**Background**

Data centres feed each server frame from two rack power distribution units (PDUs). Staff need to know which supply hangs on which outlet, so the PDU and the server exchange signals through the power cord. We need a detachable C20 to C19 power cable that carries both mains and signals. We are a cord-set moulder. We buy our cable, and each cord is wired by hand, one joint at a time.

**Goals**

- Carry 16 A at 250 V AC continuously, with contacts at up to 70 °C.
- Reach at least 2.2 m from face to face.
- Earth makes first, then line and neutral, then the signals; they break in reverse.
- Stay plugged in unaided, yet come out by one straight hand pull. Withdrawal force at the C19 end is 15 to 60 N.
- Withstand a 60 N pull on the cable, with no more than 2 mm of movement.

**Constraints**

- IEC 60320 C19: nose 28 x 20 mm, 21 mm long.
- IEC 60320 C20: recess 29 x 21 mm, 20 mm deep. Blades 6 x 2 mm, 15 mm long, earth 18 mm. Line and neutral are 13 mm apart, with earth 8 mm off their line.
- Eight signals at 5 V and a few mA, at 2.1 mm pitch on the earth side. The server's inlet has sprung contacts that wipe the nose. The PDU's outlet has flat contacts on its own nose, 0.1 mm proud.
- Neighbouring outlets limit each end to 40 x 30 mm across and 90 mm long.
- No more than 0.6 kg, since the cord hangs from its ends.
- Live sockets at least 3.5 mm behind the face; line and neutral at least 5 mm over any surface from a signal contact.
- Rigid plastics that hold live metal rated V-0. Dry rooms, IP20.
- 100,000 a year, at a middle price.

## Design

**What the cord has to survive**

The standard fixes both faces, so the freedom lies behind them. Three loads matter: 16 A through sprung joints at 70 °C, a 60 N pull on the cable, and the cord's own weight of about 4.4 N, which must not work the ends loose. The fourth problem is space. Eight signal springs have to fit in the shroud's wall, beside mains.

**Sixteen amps and eight signals in one jacket**

I buy one round PVC cable, 10 mm across, with three 1.5 mm² cores and eight 28 AWG wires in a sheath of their own. The two current-carrying cores lose about 15 W when cold (2 x 2.44 m x 0.0175 / 1.5 = 0.057 Ω, times 16²). Cores of 2.5 mm² would lose 9 W, but they add 65 g of copper (3 x 1 mm² x 2.44 m). At a middle price 1.5 mm² is the better choice.

**Keeping soft plastic away from the springs**

The outside should be soft, to grip the jacket and bend with it. Moulding the C19's soft body straight onto its contacts would save two pieces, but melt would fill the springs, and soft plastic at 70 °C would let them wander. So three sockets sit in a hollow housing of glass-filled PBT, closed by a pressed-in cover. A step in each cavity takes the pull of a blade, and the cover takes the push.

Each socket is nickel-plated brass, 0.9 mm thick, folded into a channel whose walls run forward as two leaves. Their throat is 1.46 mm, so a 2 mm blade spreads each leaf by 0.27 mm. On a rigid root a leaf would press with about 25 N (3 x 110,000 x 0.365 x 0.27 / 10.9³). The channel twists and softens this; my estimate is 12 N, still to be tested. The lips open to 3.1 mm, wider than the 2.5 mm slot, so that a blade enters between them.

**Staying in without a latch**

Six leaves at 12 N and a friction of 0.3 hold with 22 N, over four times the cord's weight. A lock that grips the earth blade would hold harder, but it needs a release, and the brief asks for one straight pull. Friction alone it is. The price is spread: at a friction of 0.63 the same leaves need 45 N.

**Three circuits that close in order**

A blade touches its leaves when its tip is 6.4 mm behind the nose's face. The earth tip stands 2 mm inside the C20's mouth and the others 5 mm, so earth makes at 8.4 mm of stroke, and line and neutral at 11.4 mm. The signal springs have their crowns 9 mm inside the mouth and meet the strips 3.7 mm behind the nose's face, at 12.7 mm. That leaves 1.3 mm between power and signals.

**Eight springs in a 2.5 mm wall**

The C19 needs only flat contacts: eight gold-plated phosphor bronze strips, moulded into a nylon carrier that is pegged to the housing.

The C20 needs the springs. Each is a cantilever, 0.3 mm thick and 1.2 mm wide, with its crown 11 mm from its root. The entering nose lifts it by 0.94 mm, which gives 0.63 N (3 x 110,000 x 0.0027 x 0.94 / 11³) and a strain of 0.35% (3 x 0.94 x 0.3 / (2 x 11²)). A finger half as long would be strained by 1.4% and stay bent.

Eight fingers push outward with 5 N for as long as the cord is plugged in. A soft shroud would creep under that, even at the 4.5 mm of wall that the size limit allows. So the shroud has a rigid PBT liner, 1 mm thick, in one piece with the floor that holds the blades. A nylon block with the fingers presses into a slot in the liner. A bare rigid shroud would also work, but it would meet the soft grip at a butt joint. Instead the soft body runs forward as a skin over the liner and wraps its rim.

**A pull that misses the crimps**

Each end gets two soft shots of TPE, in a grade that bonds to PVC. The first, at low pressure, covers the joints and 10 mm of jacket. The second forms the outside and grips the jacket for 22 mm more at the C19 and 24 mm at the C20. At 60 N the C19's bond sees 0.06 MPa (60 / (π x 10 x 32)). A single shot would put full moulding pressure on hand-soldered wires and leave one solid lump up to 25 mm thick to cool.

The earth core is laid in a bow with over 1 mm of slack, so it takes a pull last. Behind each grip, rings joined by alternating bridges let the tail bend every way.

**How each family is made at 100,000 cords**

- Sockets, strips and fingers: progressive dies. This asks for one thickness per piece and generous bends, 0.9 mm inside on the 0.3 mm contacts.
- Blades: brass, cold formed with a seamless crimp barrel, flattened and nickel plated.
- Housing, cover and signal block: injection moulded. Slides form the housing's cavities and its face, so the cavities taper by 0.5° a side and open at full size to the back.
- Signal carrier and blade carrier: moulded round their contacts, with the tool's steel shut on the strips' contact faces.
- Soft shots: moulded in place, parted along the sides with 1° of draft. A front slide closes the C19's slots with three bars, and another fills the C20's recess.

The cable is the only bought part.

**Wiring order**

1. Strip the cable, thread the cover onto the cores and slide it back.
2. Crimp on the sockets one at a time, push the housing over them and press the cover in.
3. Press on the signal carrier and solder its eight wires.
4. Crimp the other ends of the cores into the three blades, already held in their carrier.
5. Heat-stake the fingers into the block, press it into the liner and solder its wires.
6. Shoot the inner mouldings, then the bodies. Test polarity, continuity and high voltage.

**Check against the brief**

- 16 A at 250 V, 70 °C: the cable is bought for 16 A; the contacts' temperature rise isn't shown, and must be worked out and tested.
- Reach: met, 2.44 m.
- Make and break order: met on a straight push, at 8.4, 11.4 and 12.7 mm, with mates that have the same faces as this cord's own ends. A plug rocked toward its earth side can use up most of the 1.3 mm before the signals, so that case is to be worked out with tolerances and tested; if signals can lead, the strips must start further back.
- Withdrawal 15 to 60 N: to be tested; estimated at 22 to 45 N with 12 N a leaf, but up to 95 N with the rigid root's 25 N. The leaf's force, and its loss at 70 °C, must be worked out and the throat set by it. The C20's hold is up to the PDU's outlet, and is to be asked of the buyer.
- 60 N cable pull: mean bond stress is low, 0.06 MPa; the soft shots' stretch and the crimps' share of the pull must be worked out, and the 2 mm limit is to be tested.
- IEC faces: met. The recess opens by 0.3 mm toward its mouth for draft, before a 0.6 mm lead-in. The nose narrows by 0.35 mm toward its top and bottom.
- Signal rows: met, eight at 2.1 mm on the earth side at both ends.
- End sizes: met, 33.5 x 25 x 78 mm and 34 x 26 x 80 mm.
- Mass: met, about 0.45 kg (2.3 m of cable at 0.15 kg/m at most, plus some 0.05 kg an end).
- Live sockets behind the face: met, 4.1 mm with the socket pushed fully forward.
- Line and neutral to signals: met, over 12 mm across the open faces.
- V-0: met by the PBT and nylon grades.
- IP20, dry rooms: met, with slots of at most 7.2 x 2.5 mm; there is no water seal.
- Middle price, 100,000 a year: not costed; the 2.2 million hand joints a year have to be timed first.

Weak spots still open:

- The hollow housing must stand the pressure of the soft shots. Its front wall is only 1.2 mm thick and its top 1.4 mm, so first shots must be cut open, and any wall that gave thickened.
- The soft skin is only 0.7 mm over the signal block's ledge and 0.9 mm under the C19's rating panel; both must be seen to fill.
- If the nose rises through all its clearance, a finger's strain reaches about 0.5%; if it drops as far, the force falls to about 0.3 N. The gold plating has to keep the link sound there. Before release, choose a temper that springs back from that strain, and measure the link at that force.
- The thick grips cool slowly, and sixteen solder joints a cord are hand work.

design.py (build123d, millimetres) builds the pieces and their assembly, and ends with product, the parts list, where each made piece names the folder of its shop programs. Its other words: bodies: what moves as one, the first standing still; joins: how the copies of a body hold; cables: drawn only; order: each copy with the way it comes from, and how far; yearly: how many are made in a year; spec: the ratings, loads, sizes and flows of such a product; tools: tool points with their payload.

FILE: design.py
"""C20 to C19 jumper cord, 16 A 250 V, 2.44 m, with eight signal contacts at each end."""

import math
from functools import cache
from itertools import pairwise

from build123d import *


# Each end is built with its mating face on y = 0, the cable toward +y and earth up.
ALONG = (0, 1, 0)
DRAFT, CORE_DRAFT, ROOT_R = 1, 0.5, 0.3

# IEC 60320 C19 nose and C20 recess and blades
NOSE_W, NOSE_H, NOSE_L = 28, 20, 21
NOSE_R_EARTH, NOSE_R = 4.5, 3.5
RECESS_W, RECESS_H, RECESS_L, RECESS_R = 29, 21, 20, 2
POLE_PITCH, EARTH_OFFSET = 13, 8
BLADE_W, BLADE_T, BLADE_L, EARTH_LEAD = 6, 2, 15, 3
POLE_X, POLE_Z = POLE_PITCH / 2, EARTH_OFFSET / 2
POLES = [(POLE_X, -POLE_Z), (-POLE_X, -POLE_Z), (0, POLE_Z)]  # line, neutral and earth of the C19
SLOTS_W, SLOT_H = (6.4, 6.4, 7.2), 2.5

# C19 body
C19_GRIP_W, C19_GRIP_H, C19_GRIP_END, C19_GRIP_R = 33.5, 25, 39, 4.5
WAIST_W, WAIST_H, WAIST_R = 23.5, 18.5, 4
COLLAR_W, COLLAR_H, COLLAR_Y, COLLAR_END, COLLAR_R = 28.5, 22.5, 46, 50.5, 4.5
C19_LABEL_W, C19_LABEL_L, C19_LABEL_Y, LABEL_DEPTH = 22, 13, 30.5, 0.5
C19_RELIEF, C19_L = [(21, 18), (18, 15)], 78  # width and height at the root and at the end

# C20 body
SHROUD_W, SHROUD_H, SHROUD_L, SHROUD_R, MOUTH_CHAMFER = 34, 26, 24, 3.5, 0.6
C20_GRIP_W, C20_GRIP_H, C20_GRIP_END, C20_GRIP_R = 31.5, 24.5, 50.5, 4
PANEL_W, C20_LABEL_L, C20_LABEL_Y = 19, 8, 29
RIBS, RIB_PITCH, RIB_L, RIBS_Y = 3, 4.6, 3.6, 40.5
C20_RELIEF, C20_L = [(20, 17.5), (17, 14)], 80

# Bend reliefs
RINGS, RING_L, GROOVE_W, GROOVE_ROOT_D, BRIDGE_W, RELIEF_R = 3, 3.8, 2.2, 12, 3, 6
EDGE_R = 0.8

# Cable, 3 x 1.5 mm2, and 8 x 28 AWG in a sheath of their own; all are insulated for 300 V
CABLE_D = 10
CORE_D, WIRE_D, WIRE_TIP, SHEATH_D = 3, 0.8, 0.4, 4
LAY, SHEATH_AT = [(1.8, -1.8), (-1.35, -2.1), (2.1, 1.35)], (-1.45, 1.45)  # cores and sheath where they leave the jacket
WIRE_PITCH = 0.95  # in the sheath the wires lie in rows of three, two and three
WIRE_LAY = [(-2, -1), (-2, 1), (-1, 0), (0, 1), (1, 0), (2, 1), (0, -1), (2, -1)]
JACKET_Y, SHEATH_Y = 46, 44
EARTH_BOW = (5.5, 37.5, 1.8)  # the earth core's slack, so that it takes a pull last

# Crimps: the strands lie 1.6 across, and are pressed to 82% of their 1.5 mm2
CONDUCTOR_D, CRIMP_L, BARE_L = 1.25, 4, 0.6
WINGS_Y, WING_H, CRIMP_W, CRIMP_H = 23.4, 2.5, 3.3, 3.1  # a socket's open barrel, and its B-crimp
BARREL_Y, BARREL_D, BARREL_BORE, CRIMP_AF = 25.5, 3.4, 1.9, 2.9  # a blade's closed barrel, and its hexagon crimp

# Socket contact: a channel whose walls run forward as two leaves and back as the crimp's wings; each leaf presses on a blade with 12 N
SOCKET_T, SOCKET_R, LEAF_W, CHANNEL_W, FLOOR_X = 0.9, 0.75, 6, 2.4, 3.5
BOX_Y, BOX_END, NECK_H = 17, 22, 1.5
CONTACT_Y, KNEE_Y, THROAT = 5.9, 9, 1.35
LIP_Y, LIP_Z = 4.4, 1.95  # the lips flare wider than the slot, and catch a blade wherever the socket lies in its cavity
WALL_Z, CRIMP_X = (CHANNEL_W + SOCKET_T) / 2, FLOOR_X - CONDUCTOR_D / 2
LEAF = [(LIP_Y, LIP_Z), (CONTACT_Y, (THROAT + SOCKET_T) / 2), (KNEE_Y, WALL_Z), (BOX_Y, WALL_Z)]

# Socket housing and its cover
SKIN, FRONT_WALL, PLAY, TIGHT = 1.2, 1.2, 0.1, 0.03  # tight: what a pressed piece is larger, on each side
HOUSING_W, HOUSING_TOP, HOUSING_BOTTOM, HOUSING_R = 24.4, 8.4, -8.8, 2
CAVITY_W, CAVITY_H, CAVITY_R, CAVITY_Y = 7.2, 6, 0.6, SKIN + FRONT_WALL
CORING_W, CORING_X = 4, 8.1
KEEL_W, KEEL_L, KEEL_Y, KEEL_Z = 2.4, 12, 9.5, -1.5
COVER_Y, COVER_T, RIM = WINGS_Y + CRIMP_L + PLAY, 2, 0.9
HOUSING_END = COVER_Y + COVER_T

# Blades and their carrier, which lines the shroud
TIP_L, TIP_CHAMFER, SHOULDER_Y, FLAT_END = 1.2, 0.6, 20.8, 22
PLATE_T, LINER_T, LINER_Y, BOSS_W, BOSS_H, BOSS_END = 1.5, 1, 1.4, 8.4, 5.6, 23.8
PLATE_END = RECESS_L + PLATE_T

# Signal rows, to the maker's own pattern. Of the 20 mm stroke, earth makes at 8.4, line and neutral at 11.4, the signals at 12.7
SIGNALS, SIGNAL_PITCH, SIGNAL_W, ROW_W = 8, 2.1, 1.2, 18.6
SIGNAL_X = [(k - (SIGNALS - 1) / 2) * SIGNAL_PITCH for k in range(SIGNALS)]
SIGNAL_T, SIGNAL_R, TAIL_Z, STRIP_END, FINGER_END, SOLDER_L = 0.3, 0.9, 9.2, 32.5, 28, 2.5
CARRIER_Y, STRIP_Z = 2.2, NOSE_H / 2 - 0.05
FLANGE_W, FLANGE_H, PEG_D, PEG_L, PEG_Y = 20.6, 0.8, 2, 2, 12
STRIP = [(3.2, STRIP_Z - 0.6), (4.1, STRIP_Z), (14.8, STRIP_Z), (16, TAIL_Z), (STRIP_END, TAIL_Z)]
BLOCK_Y, FINGER_GROOVE_Y, CROWN_Y, CROWN_RISE = 3.3, 4.1, 9, 1.45
FINGER_GROOVE_W, FINGER_GROOVE_H, BAR_T, LEDGE, LEDGE_Z = SIGNAL_W + 2 * PLAY, 1.85, 0.6, 1.2, 12.3
FINGER_Z = (RECESS_H + SIGNAL_T) / 2
FINGER = [(6.5, FINGER_Z - 0.3), (CROWN_Y, FINGER_Z - CROWN_RISE), (12, FINGER_Z), (PLATE_END + 0.6, FINGER_Z), (PLATE_END + 2.4, TAIL_Z), (FINGER_END, TAIL_Z)]

# Inner mouldings: rows of y, width, top and bottom
INNER_W, INNER_TOP, INNER_BOTTOM, INNER_R, INNER_LAND = 24, 11.1, -7.8, 2.5, 3
INNER_ROWS = [(35, 21, 9.8, -7.5), (38.5, 18.5, 7.6, -7), (46, 18, 7, -7), (56, 14, 6.5, -6.5)]
KEY_W, KEY_L, KEY_Y, KEY_Z = 4, 8, 29, -0.5

C19_AT = Location((-132, -100, C19_GRIP_H / 2), (0, 0, -12.5))
C20_AT = Location((132, -97, SHROUD_H / 2), (0, 0, 17)) * Rotation(0, 180, 0)
COIL = [
    (-103, 23, 14.5), (-59, 85, 20.5), (31, 92, 16), (83, 4, 26), (82, -54, 23), (10, -102, 18), (-87, -62, 25.5), (-94, -31, 27),
    (-71, 59, 16), (-10, 112, 6), (78, 45, 12.5), (79, -47, 14.5), (54, -78, 11.5), (-67, -75, 13.5), (-94, -25, 16.5), (-82, 52, 10),
    (-23, 119, 5), (22, 119, 7), (89, 27, 5), (69, -50, 6), (7, -86, 6), (-63, -64, 6.5), (-98, 11, 5.5), (-82, 91, 5.5),
    (43, 126, 5), (83, 87, 6),
]


def across(y):
    """The plane of x and z at y; it faces the mating end."""
    return Plane.XZ.offset(-y)


def slope(degrees):
    return math.tan(math.radians(degrees))


def section(y, w, top, bottom, r):
    """A rounded outline across an end, whose sides have draft from the parting at z = 0."""
    side = [(w / 2 - abs(z) * slope(DRAFT), z) for z in (bottom, 0, top)]
    with BuildSketch(across(y)) as outline:
        Polygon(*side, *[(-x, z) for x, z in side[::-1]], align=None)
        fillet([v for v in outline.vertices() if abs(v.Y) > 1], r)
    return outline.sketch


def block(w, h, y0, y1, r, edge=0.0, r_below=None):
    """A length of a moulding, with draft from the parting at z = 0 and rounded corners."""
    with BuildPart() as part:
        with BuildSketch():
            with Locations((0, (y0 + y1) / 2)):
                Rectangle(w, y1 - y0)
        extrude(amount=h / 2, both=True, taper=DRAFT)
        for level, radius in ((-1, r), (0, r_below or r)):
            fillet(part.edges().group_by(Axis.Z)[level].filter_by(Axis.Y), radius)
        if edge:
            rims = [e for e in part.edges() if e.bounding_box().size.Y < 0.5 and abs(e.center().Z) > 0.1]
            fillet(rims, edge)
    return part.part


def bend_relief(sizes, y0, y1):
    """Rings that shrink along a sleeve, bridged in turn at the top and at the sides so that it bends every way."""
    pitch = RING_L + GROOVE_W
    with BuildPart() as relief:
        add(rod(GROOVE_ROOT_D, y0, y1 - 1))
        for k in range(RINGS + 1):
            end = y1 - k * pitch
            w, h = (tip + (root - tip) * k / RINGS for root, tip in zip(*sizes))
            add(block(w, h, end - RING_L if k < RINGS else y0, end, RELIEF_R, EDGE_R))
            if k < RINGS:
                with BuildSketch(across(end - RING_L - GROOVE_W / 2)):
                    SlotOverall((w if k % 2 else h) - 2 * EDGE_R - 0.2, BRIDGE_W, rotation=0 if k % 2 else 90)
                extrude(amount=GROOVE_W, both=True)
    return relief.part


def leaf(points, w, t, r):
    """Bent strip, w wide along x, about a middle line of (y, z) points."""
    with BuildPart() as strip:
        with BuildLine(Plane.YZ) as middle:
            FilletPolyline(*points, radius=r + t / 2)
        with BuildSketch(Plane(middle.line @ 0, x_dir=(1, 0, 0), z_dir=middle.line % 0)):
            Rectangle(w, t)
        sweep()
    return strip.part


def rod(d, y0, y1, x=0.0, z=0.0):
    return Solid.make_cylinder(d / 2, y1 - y0, Plane((x, y0, z), z_dir=ALONG))


# ---- The cable is bought, cut and stripped. Each core and wire is one length from end to end; only its two ends are drawn

PINS_AT = [Pos(-x, 0, z) for x, z in POLES]  # a plug is the mirror image of its socket
SOCKETS_AT = [Location((x, 0, z), (0, 180 if x > 0 else 0, 0)) for x, z in POLES]  # the floors of line and neutral inward
ROW = [Pos(x, 0, 0) for x in SIGNAL_X]
C19_CRIMPS = [place * Pos(CRIMP_X, WINGS_Y, 0) for place in SOCKETS_AT]
C20_CRIMPS = [place * Pos(0, BARREL_Y, 0) for place in PINS_AT]


def fanned(d, *points):
    """A wire that passes each of the points along the axis."""
    with BuildPart() as wire:
        with BuildLine():
            for start, end in pairwise(map(Vector, points)):
                if (end - start).cross(Vector(ALONG)).length < 0.01:
                    Line(start, end)
                else:
                    first = TangentArc(start, (start + end) / 2, tangent=ALONG)
                    TangentArc(first @ 1, end, tangent=first % 1)
        with BuildSketch(Plane(points[0], z_dir=ALONG)):
            Circle(d / 2)
        sweep()
    return wire.part


def jacket_end(length=C20_L + 20):
    """The straight length of jacket that lies in one end, or in its mould."""
    return rod(CABLE_D, JACKET_Y, length)


def make_jacket():
    """The one jacket, where it lies in the two ends; its coil runs between them."""
    return Compound([C19_AT * jacket_end(C19_L), C20_AT * jacket_end(C20_L)])


@cache
def core_end(pole, side):
    """side: 1 in the C19, where it passes straight through the cover, -1 in the C20."""
    x, y, z = (C19_CRIMPS if side > 0 else C20_CRIMPS)[pole].position
    through = [(x, HOUSING_END, z)] if side > 0 else []
    bow = [(side * EARTH_BOW[0], *EARTH_BOW[1:])] if pole == 2 else []
    return fanned(CORE_D, (x, y + CRIMP_L + BARE_L, z), *through, *bow, (side * LAY[pole][0], JACKET_Y, LAY[pole][1]))


def make_core(pole):
    return Compound([C19_AT * core_end(pole, 1), C20_AT * core_end(pole, -1)])


def make_conductor():
    return rod(CONDUCTOR_D, 0, CRIMP_L + BARE_L)


def sheath_end(side):
    return rod(SHEATH_D, SHEATH_Y, JACKET_Y, side * SHEATH_AT[0], SHEATH_AT[1])


def make_signal_sheath():
    return Compound([C19_AT * sheath_end(1), C20_AT * sheath_end(-1)])


@cache
def wires_end(side):
    y, z = STRIP_END if side > 0 else FINGER_END, TAIL_Z - (SIGNAL_T + WIRE_TIP) / 2
    with BuildPart() as wires:
        for x, (column, row) in zip(SIGNAL_X, WIRE_LAY):
            laid = (side * (SHEATH_AT[0] + column * WIRE_PITCH / 2), SHEATH_Y, SHEATH_AT[1] + row * WIRE_PITCH * math.sin(math.radians(60)))
            add(fanned(WIRE_D, (side * x, y, z), laid))
            with Locations((side * x, y - SOLDER_L / 2, z)):
                Box(WIRE_TIP, SOLDER_L, WIRE_TIP)
    return wires.part


def make_signal_wires():
    return Compound([*(C19_AT * wires_end(1)).solids(), *(C20_AT * wires_end(-1)).solids()])


def cable_end(side):
    conductors = [place * make_conductor() for place in (C19_CRIMPS if side > 0 else C20_CRIMPS)]
    return [jacket_end(), sheath_end(side), wires_end(side), *(core_end(pole, side) for pole in range(3)), *conductors]


# ---- C19 end

def channel(depth, y0, y1):
    """A length of the socket's channel, whose walls stand depth above its floor."""
    with BuildPart() as part:
        with BuildSketch(across(y1)):
            with Locations((FLOOR_X - depth, 0)):
                RectangleRounded(2 * (depth + SOCKET_T), CHANNEL_W + 2 * SOCKET_T, SOCKET_R + SOCKET_T)
                RectangleRounded(2 * depth, CHANNEL_W, SOCKET_R, mode=Mode.SUBTRACT)
            split(bisect_by=Plane.YZ.offset(FLOOR_X - depth))
        extrude(amount=y1 - y0)
    return part.part


def socket_front():
    """Leaves, box and neck, drawn unplugged. A blade spreads the throat to its own thickness."""
    with BuildPart() as socket:
        with Locations((FLOOR_X - SOCKET_R - LEAF_W / 2, 0, 0)):
            add(leaf(LEAF, LEAF_W, SOCKET_T, SOCKET_R))
        mirror(about=Plane.XY)
        add([channel(SOCKET_R + LEAF_W, BOX_Y, BOX_END), channel(NECK_H, BOX_END, WINGS_Y)])
    return socket.part


@cache
def make_socket():
    back = FLOOR_X + SOCKET_T
    lobes_x = back - CRIMP_H + CRIMP_W / 4
    with BuildPart() as socket:
        add(socket_front())
        with BuildSketch(across(WINGS_Y + CRIMP_L)) as crimp:  # the wings, curled over until their tips meet and turn into the strands
            with Locations((back, 0)):
                Rectangle(back - lobes_x, CRIMP_W, align=(Align.MAX, Align.CENTER))
            fillet(crimp.vertices().group_by(Axis.X)[-1], SOCKET_T + CONDUCTOR_D / 2)
            with Locations((lobes_x, CRIMP_W / 4 - PLAY / 2), (lobes_x, PLAY / 2 - CRIMP_W / 4)):
                Circle(CRIMP_W / 4 + PLAY / 2)
            with Locations((CRIMP_X, 0)):
                Circle(CONDUCTOR_D / 2, mode=Mode.SUBTRACT)
        extrude(amount=CRIMP_L)
    return socket.part


def pocket(w, x, y):
    """A room in the housing from the cover forward to y, about x beside the axis of a pole."""
    with BuildPart() as room:
        with BuildSketch(across(COVER_Y)):
            with Locations((x, 0)):
                RectangleRounded(w, CAVITY_H, CAVITY_R)
        extrude(amount=COVER_Y - y, taper=CORE_DRAFT)
    return room.part


def socket_cavity():
    """Walled all round. A step before the channel's floor takes a blade's pull on the socket, and the cover behind the crimp its push."""
    lane = FLOOR_X + SOCKET_T + 2 * PLAY
    return pocket(CAVITY_W, 0, CAVITY_Y) + pocket(lane, lane / 2, BOX_Y - PLAY)


@cache
def housing_outside():
    with BuildPart() as housing:
        extrude(section(HOUSING_END, HOUSING_W, HOUSING_TOP, HOUSING_BOTTOM, HOUSING_R), amount=HOUSING_END - SKIN, dir=(0, -1, 0))
        with BuildSketch(Plane.XY.offset(KEEL_Z)):  # cores out the wall between line and neutral, and keys the nose's skin
            with Locations((0, KEEL_Y)):
                SlotOverall(KEEL_L, KEEL_W, rotation=90)
        extrude(amount=HOUSING_BOTTOM, taper=-DRAFT, mode=Mode.SUBTRACT)
    return housing.part


def cover_seat(tight=0.0):
    """The room for the cover within the housing's rim."""
    rim = RIM - tight
    with BuildPart() as seat:
        extrude(section(HOUSING_END, HOUSING_W - 2 * rim, HOUSING_TOP - rim, HOUSING_BOTTOM + rim, HOUSING_R - rim), amount=COVER_T, dir=(0, -1, 0))
    return seat.part


def housing_rooms():
    """Three cavities and, beside that for earth, two corings; all open only toward the cover."""
    corings = [Pos(0, 0, POLE_Z) * pocket(CORING_W, x, CAVITY_Y) for x in (-CORING_X, CORING_X)]
    return [*(place * socket_cavity() for place in SOCKETS_AT), *corings, cover_seat()]


def blade_slots():
    """The three openings through the nose and the housing."""
    with BuildPart() as slots:
        with BuildSketch(across(CAVITY_Y)):
            for pole, w in zip(POLES, SLOTS_W):
                with Locations(pole):
                    Rectangle(w, SLOT_H)
        extrude(amount=CAVITY_Y)
    return slots.part


def pegs(d):
    """They are pressed into the housing, over its corings, and hold the signal carrier."""
    return [Solid.make_cylinder(d / 2, PEG_L, Plane((x, PEG_Y, HOUSING_TOP), z_dir=(0, 0, -1))) for x in (-CORING_X, CORING_X)]


@cache
def make_socket_housing():
    with BuildPart() as housing:
        add(housing_outside())
        add([*housing_rooms(), blade_slots(), *pegs(PEG_D)], mode=Mode.SUBTRACT)
    return housing.part


@cache
def make_housing_cover():
    """Keeps the melt out: it is pressed into the rim, the melt pushes it onto the ends of all walls, and its holes squeeze the cores' insulation."""
    with BuildPart() as cover:
        add(cover_seat(TIGHT))
        add([rod(CORE_D - 2 * TIGHT, COVER_Y, HOUSING_END, place.position.X, place.position.Z) for place in C19_CRIMPS], mode=Mode.SUBTRACT)
    return cover.part


@cache
def make_signal_strip():
    return leaf(STRIP, SIGNAL_W, SIGNAL_T, SIGNAL_R)


def carrier_outside():
    with BuildPart() as carrier:
        for w, h in ((ROW_W, NOSE_H / 2 - HOUSING_TOP), (FLANGE_W, FLANGE_H)):  # the flanges key it under the nose's skin
            with BuildSketch(Plane.XY.offset(HOUSING_TOP)):
                with Locations((0, CARRIER_Y)):
                    Rectangle(w, HOUSING_END - CARRIER_Y, align=(Align.CENTER, Align.MIN))
            extrude(amount=h)
    return carrier.part


@cache
def make_signal_carrier():
    with BuildPart() as carrier:
        add([carrier_outside(), *pegs(PEG_D + 2 * TIGHT)])
        add(strips(), mode=Mode.SUBTRACT)
    return carrier.part


@cache
def inner_outside(front):
    """An inner moulding from y = front. It covers the joints, and bonds to the first 10 mm of the jacket."""
    with BuildPart() as inner:
        for row in [(y, INNER_W, INNER_TOP, INNER_BOTTOM) for y in (front, front + INNER_LAND)] + INNER_ROWS:
            add(section(*row, INNER_R))
        loft(ruled=True)
    return inner.part


def strips():
    return [place * make_signal_strip() for place in ROW]


@cache
def make_c19_inner_mould():
    with BuildPart() as inner:
        add(inner_outside(HOUSING_END))
        add(cable_end(1) + strips(), mode=Mode.SUBTRACT)
    return inner.part


def c19_insert():
    """What the body is moulded over."""
    return [housing_outside(), carrier_outside(), inner_outside(HOUSING_END), jacket_end()]


@cache
def c19_outside():
    with BuildPart() as body:
        add(block(NOSE_W, NOSE_H, -1, NOSE_L + 2, NOSE_R_EARTH, r_below=NOSE_R))
        split(bisect_by=across(0), keep=Keep.BOTTOM)
        fillet(body.faces().sort_by(Axis.Y)[0].edges(), EDGE_R)
        add(block(C19_GRIP_W, C19_GRIP_H, NOSE_L, C19_GRIP_END, C19_GRIP_R, EDGE_R))
        add(block(WAIST_W, WAIST_H, C19_GRIP_END - 2, COLLAR_Y + 2, WAIST_R))
        add(block(COLLAR_W, COLLAR_H, COLLAR_Y, COLLAR_END, COLLAR_R, EDGE_R))
        add(bend_relief(C19_RELIEF, COLLAR_END - 2, C19_L))
        with BuildSketch(Plane.XY.offset(C19_GRIP_H / 2)):  # panel for the ratings
            with Locations((0, C19_LABEL_Y)):
                RectangleRounded(C19_LABEL_W, C19_LABEL_L, 1)
        extrude(amount=-LABEL_DEPTH, mode=Mode.SUBTRACT)
    return body.part


@cache
def make_c19_body():
    with BuildPart() as body:
        add(c19_outside())
        add([*c19_insert(), blade_slots()], mode=Mode.SUBTRACT)
    return body.part


# ---- C20 end

def blade_profile(length):
    """Radius and y along a blade, from its tip to its barrel."""
    tip, edge = RECESS_L - length, BLADE_W / 2
    return [(0, tip), (edge - TIP_CHAMFER, tip), (edge, tip + TIP_L), (edge, SHOULDER_Y), (BARREL_D / 2, FLAT_END), (BARREL_D / 2, BARREL_Y)]


def blade_front(length):
    """The carrier's plastic locks it both ways: behind the shoulder, and before the round shank."""
    tip = RECESS_L - length
    with BuildPart() as blade:
        with BuildSketch():
            Polygon(*blade_profile(length), (0, BARREL_Y), align=None)
        revolve(axis=Axis.Y)
        side = [(tip, BLADE_T / 2 - TIP_CHAMFER), (tip + TIP_L, BLADE_T / 2), (FLAT_END, BLADE_T / 2), (FLAT_END, BLADE_W), (tip, BLADE_W)]
        with BuildSketch(Plane.YZ):  # the two flats, with their lead-in
            Polygon(*side, align=None)
            mirror(about=Plane.XZ)
        extrude(amount=BLADE_W, both=True, mode=Mode.SUBTRACT)
    return blade.part

def make_blade(length=BLADE_L):
    with BuildPart() as blade:
        add(blade_front(length))
        with BuildSketch(across(BARREL_Y + CRIMP_L)):  # the seamless barrel, crimped to a hexagon
            RegularPolygon(CRIMP_AF / 2, 6, major_radius=False)
            Circle(CONDUCTOR_D / 2, mode=Mode.SUBTRACT)
        extrude(amount=CRIMP_L)
    return blade.part


def make_earth_blade():
    return make_blade(BLADE_L + EARTH_LEAD)


def blades():
    return [place * blade for place, blade in zip(PINS_AT, (make_blade(), make_blade(), make_earth_blade()))]


@cache
def cup():
    """The outside of the blade carrier: the floor of the recess and a rigid liner under the shroud's skin."""
    with BuildPart() as part:
        with BuildSketch(across(PLATE_END)):
            RectangleRounded(RECESS_W + 2 * LINER_T, RECESS_H + 2 * LINER_T, RECESS_R + LINER_T)
        extrude(amount=PLATE_END - LINER_Y, taper=-CORE_DRAFT)
    return part.part


def block_seat(tight=0.0):
    """The signal block's way through the shroud's wall, which widens toward the back."""
    front = ROW_W / 2 + tight
    side = [(front, BLOCK_Y - tight), (front + (PLATE_END - BLOCK_Y) * slope(CORE_DRAFT), PLATE_END)]
    with BuildPart() as seat:
        with BuildSketch(Plane.XY.offset(RECESS_H / 2 - BAR_T)):
            Polygon(*side, *[(-x, y) for x, y in side[::-1]], align=None)
        extrude(amount=(SHROUD_H - RECESS_H) / 2 + BAR_T)
    return seat.part


@cache
def make_blade_carrier():
    with BuildPart() as carrier:
        add(cup())
        with BuildSketch(across(PLATE_END)):
            with Locations(*POLES):
                RectangleRounded(BOSS_W, BOSS_H, 1)
        extrude(amount=PLATE_END - BOSS_END, taper=DRAFT)
        fillet([edge for wire in carrier.faces().filter_by(Axis.Y).sort_by(Axis.Y)[1].inner_wires() for edge in wire.edges()], ROOT_R)
        add([recess(), block_seat(), *blades()], mode=Mode.SUBTRACT)
    return carrier.part


@cache
def make_signal_finger():
    return leaf(FINGER, SIGNAL_W, SIGNAL_T, SIGNAL_R)


def fingers():
    return [place * make_signal_finger() for place in ROW]


@cache
def block_outside():
    """Pressed into the liner. Its ledge lies on the liner and under the shroud's skin, which hold it both ways. Its outer face is"""
    with BuildPart() as part:
        with Locations((0, RECESS_L, LEDGE_Z)):
            Box(ROW_W + 2 * LEDGE, RECESS_L - BLOCK_Y + LEDGE, LEDGE, align=(Align.CENTER, Align.MAX, Align.MAX))
        add(cup(), mode=Mode.SUBTRACT)
        add(block_seat(TIGHT))
        add(recess(), mode=Mode.SUBTRACT)
    return part.part


@cache
def make_signal_block():
    """Lugs between the fingers' seats are heat-staked into one bar that clamps their roots."""
    with BuildPart() as comb:
        add(block_outside())
        with BuildSketch(across(RECESS_L)):  # a groove for each finger to sink into; its floor stops the tip
            with Locations(*[(x, RECESS_H / 2) for x in SIGNAL_X]):
                RectangleRounded(FINGER_GROOVE_W, 2 * FINGER_GROOVE_H, ROOT_R)
        extrude(amount=RECESS_L - FINGER_GROOVE_Y, mode=Mode.SUBTRACT)
        with Locations(*[(x, RECESS_L, RECESS_H / 2) for x in SIGNAL_X]):  # seats that their roots fill, and so shut to the melt
            Box(SIGNAL_W, PLATE_T, SIGNAL_T, align=(Align.CENTER, Align.MIN, Align.MIN), mode=Mode.SUBTRACT)
    return comb.part


@cache
def c20_inner_outside():
    """A pocket between line and neutral cores it out and keys the body."""
    with BuildPart() as inner:
        add(inner_outside(PLATE_END))
        with BuildSketch(Plane.XY.offset(KEY_Z)):
            with Locations((0, KEY_Y)):
                SlotOverall(KEY_L, KEY_W, rotation=90)
        extrude(amount=INNER_BOTTOM, taper=-2 * DRAFT, mode=Mode.SUBTRACT)
    return inner.part


@cache
def make_c20_inner_mould():
    with BuildPart() as inner:
        add(c20_inner_outside())
        add([*cable_end(-1), make_blade_carrier(), *blades(), *fingers()], mode=Mode.SUBTRACT)
    return inner.part


def c20_insert():
    """What the body is moulded over."""
    return [cup(), block_outside(), c20_inner_outside(), jacket_end()]


@cache
def recess():
    """The IEC 60320 C20 recess, with a lead-in at its mouth."""
    with BuildPart() as room:
        with BuildSketch(across(RECESS_L)):
            RectangleRounded(RECESS_W, RECESS_H, RECESS_R)
        extrude(amount=RECESS_L - MOUTH_CHAMFER, taper=-CORE_DRAFT)
        extrude(room.faces().sort_by(Axis.Y)[0], amount=MOUTH_CHAMFER, taper=-45)
    return room.part


@cache
def c20_outside():
    with BuildPart() as body:
        add(block(SHROUD_W, SHROUD_H, -2, SHROUD_L, SHROUD_R, EDGE_R / 2))
        split(bisect_by=across(0), keep=Keep.BOTTOM)
        fillet(body.faces().sort_by(Axis.Y)[0].edges(), EDGE_R / 2)
        add(block(C20_GRIP_W, C20_GRIP_H, SHROUD_L - 2, C20_GRIP_END, C20_GRIP_R, EDGE_R))
        add(bend_relief(C20_RELIEF, C20_GRIP_END - 2, C20_L))
        for turn in (0, 180):  # thumb ribs
            with BuildSketch(Plane.XY.rotated((0, turn, 0)).offset(C20_GRIP_H / 2)):
                with Locations((0, RIBS_Y)), GridLocations(0, RIB_PITCH, 1, RIBS):
                    RectangleRounded(PANEL_W, RIB_L, 1)
            extrude(amount=(SHROUD_H - C20_GRIP_H) / 2, taper=20)
        with BuildSketch(Plane.XY.offset(-C20_GRIP_H / 2)):  # panel for the ratings
            with Locations((0, C20_LABEL_Y)):
                RectangleRounded(PANEL_W, C20_LABEL_L, 1)
        extrude(amount=LABEL_DEPTH, mode=Mode.SUBTRACT)
    return body.part


@cache
def make_c20_body():
    with BuildPart() as body:
        add(c20_outside())
        add([recess(), *c20_insert()], mode=Mode.SUBTRACT)
    return body.part


if __name__ == "__main__":
    assembly = Compound(children=[
        Location() * make_jacket(),  # Cable jacket-1
        Location() * make_core(0),  # Line core-1
        Location() * make_core(1),  # Neutral core-1
        Location() * make_core(2),  # Earth core-1
        *[at * place * make_conductor() for at, crimps in ((C19_AT, C19_CRIMPS), (C20_AT, C20_CRIMPS)) for place in crimps],  # Conductor
        Location() * make_signal_sheath(),  # Signal sheath-1
        Location() * make_signal_wires(),  # Signal wires-1
        C19_AT * make_socket_housing(),  # Socket housing-1
        *[C19_AT * place * make_socket() for place in SOCKETS_AT],  # Socket contact
        C19_AT * make_housing_cover(),  # Housing cover-1
        *[C19_AT * place * make_signal_strip() for place in ROW],  # Signal strip
        C19_AT * make_signal_carrier(),  # Signal carrier-1
        C19_AT * make_c19_inner_mould(),  # C19 inner mould-1
        C19_AT * make_c19_body(),  # C19 body-1
        C20_AT * make_blade_carrier(),  # Blade carrier-1
        *[C20_AT * place * make_blade() for place in PINS_AT[:2]],  # Blade
        C20_AT * PINS_AT[2] * make_earth_blade(),  # Earth blade-1
        C20_AT * make_signal_block(),  # Signal block-1
        *[C20_AT * place * make_signal_finger() for place in ROW],  # Signal finger
        C20_AT * make_c20_inner_mould(),  # C20 inner mould-1
        C20_AT * make_c20_body(),  # C20 body-1
    ])


def way(at, *direction):
    """A direction of one end, in the product."""
    return [round(v, 4) for v in (at * Pos(*direction)).position - at.position]


def made(folder, material, finish, **more):
    return {"folder": folder, "material": material, "finish": finish, **more}


def cable(material, finish):
    return {"bought": "PVC cable 300 V 105 C, 3 x 1.5 mm2 cores for 16 A, and 8 x 28 AWG signal wires insulated for 300 V in a sheath of their own", "material": material, "finish": finish}


RUN = Spline((C19_AT * Pos(0, C19_L, 0)).position, *COIL, (C20_AT * Pos(0, C20_L, 0)).position,
             tangents=[way(C19_AT, 0, 1, 0), way(C20_AT, 0, -1, 0)], tangent_scalars=[1, 1])
BLUE = "#1f8ff0 plastic"
SOFT = "TPE"
CONDUCTORS = [f"Conductor-{k + 1}" for k in range(6)]
CONTACTS = [f"Socket contact-{k}" for k in (1, 2, 3)]
PINS = ["Blade-1", "Blade-2", "Earth blade-1"]
STRIPS = [f"Signal strip-{k + 1}" for k in range(SIGNALS)]
FINGERS = [f"Signal finger-{k + 1}" for k in range(SIGNALS)]
CABLE = ["Cable jacket-1", "Line core-1", "Neutral core-1", "Earth core-1", "Signal sheath-1", "Signal wires-1"]
C19_WIRED = [*CABLE, *STRIPS, "Socket housing-1", "Housing cover-1", "Signal carrier-1"]
C20_WIRED = [*CABLE, *CONDUCTORS[3:], *PINS, *FINGERS, "Blade carrier-1", "Signal block-1"]

product = {
    "name": "C20 to C19 jumper cord with signal contacts",
    "yearly": 100000,
    "pieces": {
        "Cable jacket": cable("PVC", "black plastic"),
        "Line core": cable("PVC", "brown plastic"),
        "Neutral core": cable("PVC", "blue plastic"),
        "Earth core": cable("PVC", "green plastic"),
        "Conductor": cable("copper", "copper"),
        "Signal sheath": cable("PVC", "grey plastic"),
        "Signal wires": cable("copper", "white plastic"),
        "Socket housing": made("socket_housing", "PBT-GF30 V0", "black plastic"),
        "Socket contact": made("socket_contact", "brass C260", "nickel", set=True),
        "Housing cover": made("housing_cover", "PBT-GF30 V0", "black plastic"),
        "Signal strip": made("signal_strip", "phosphor bronze", "gold"),
        "Signal carrier": made("signal_carrier", "PA6 V0", "black plastic"),
        "C19 inner mould": made("c19_inner_mould", SOFT, "grey plastic"),
        "C19 body": made("c19_body", SOFT, BLUE),
        "Blade carrier": made("blade_carrier", "PBT-GF30 V0", BLUE),
        "Blade": made("blade", "brass C260", "nickel", set=True),
        "Earth blade": made("earth_blade", "brass C260", "nickel", set=True),
        "Signal block": made("signal_block", "PA6 V0", "black plastic", set=True),
        "Signal finger": made("signal_finger", "phosphor bronze", "gold"),
        "C20 inner mould": made("c20_inner_mould", SOFT, "grey plastic"),
        "C20 body": made("c20_body", SOFT, BLUE),
    },
    "bodies": {"cord": []},
    "joins": [
        ["Housing cover-1", "Socket housing-1", "press"],
        ["Signal carrier-1", "Socket housing-1", "press"],
        ["Signal block-1", "Blade carrier-1", "press"],
        *[[contact, conductor, "crimp"] for contact, conductor in zip(CONTACTS + PINS, CONDUCTORS)],
        *[["Blade carrier-1", pin, "overmould"] for pin in PINS],
        *[["Signal block-1", finger, "stake"] for finger in FINGERS],
        *[["Signal carrier-1", strip, "overmould"] for strip in STRIPS],
        *[["Signal wires-1", contact, "solder"] for contact in STRIPS + FINGERS],
        *[["C19 inner mould-1", part, "overmould"] for part in C19_WIRED],
        *[["C20 inner mould-1", part, "overmould"] for part in C20_WIRED],
        *[["C19 body-1", part, "overmould"] for part in ("Cable jacket-1", "C19 inner mould-1", "Socket housing-1", "Signal carrier-1")],
        *[["C20 body-1", part, "overmould"] for part in ("Cable jacket-1", "C20 inner mould-1", "Blade carrier-1", "Signal block-1")],
    ],
    "cables": [{"d": CABLE_D, "finish": "black plastic", "through": [["cord", RUN @ (k / 80), RUN % (k / 80)] for k in range(81)]}],
    "order": [
        {"put": CABLE + CONDUCTORS},
        # The cover is threaded on and slid back, each socket is crimped by itself, and only then are the three housed
        {"put": ["Housing cover-1"], "from": way(C19_AT, 0, -1, 0), "travel": 10},
        *[{"put": [contact], "from": way(C19_AT, 0, -1, 0), "travel": 10} for contact in CONTACTS],
        {"put": ["Socket housing-1"], "from": way(C19_AT, 0, -1, 0), "travel": 30},
        # Signal carrier and blade carrier are moulded round their contacts, not pushed on
        {"group": "strips", "steps": [{"put": STRIPS}, {"put": ["Signal carrier-1"], "from": [0, 0, -1], "travel": 10}]},
        {"put": ["@strips"], "from": [0, 0, 1], "travel": 10},
        # The three barrels stand side by side behind the carrier, and are crimped before the signal block goes in
        {"group": "blades", "steps": [{"put": PINS}, {"put": ["Blade carrier-1"], "from": way(C20_AT, 0, -1, 0), "travel": 30}]},
        {"put": ["@blades"], "from": way(C20_AT, 0, -1, 0), "travel": 15},
        {"group": "fingers", "steps": [{"put": FINGERS}, {"put": ["Signal block-1"], "from": [0, 0, -1], "travel": 10}]},
        {"put": ["@fingers"], "from": [0, 0, -1], "travel": 10},
        # These four are moulded in place over the wired ends, and come from no side
        {"put": ["C19 inner mould-1"], "from": [0, 0, 1], "travel": 30},
        {"put": ["C20 inner mould-1"], "from": [0, 0, 1], "travel": 30},
        {"put": ["C19 body-1"], "from": [0, 0, 1], "travel": 30},
        {"put": ["C20 body-1"], "from": [0, 0, 1], "travel": 30},
    ],
    "spec": {
        "volts": 250, "watts": 4000, "ip": 20,  # watts passed on; the cord itself loses 19
        "mates": [["C19 body-1", "C19"], ["C20 body-1", "C20"]],
        "swap": {"pull": way(C19_AT, 0, 1, 0), "grip": "C19 body-1", "tools": False},
        "amps": {copy: 16 for copy in CONTACTS[:2] + PINS[:2]},
        "live": {**{copy: 250 for copy in CONTACTS[:2] + PINS[:2]}, **{copy: 5 for copy in STRIPS + FINGERS}},
        "loads": [{"on": "C19 body-1", "newtons": 60, "way": way(C19_AT, 0, -1, 0)},
                  {"on": "Cable jacket-1", "newtons": 60, "way": way(C19_AT, 0, 1, 0), "at": (C19_AT * Pos(0, C19_L, 0)).position}],
    },
}
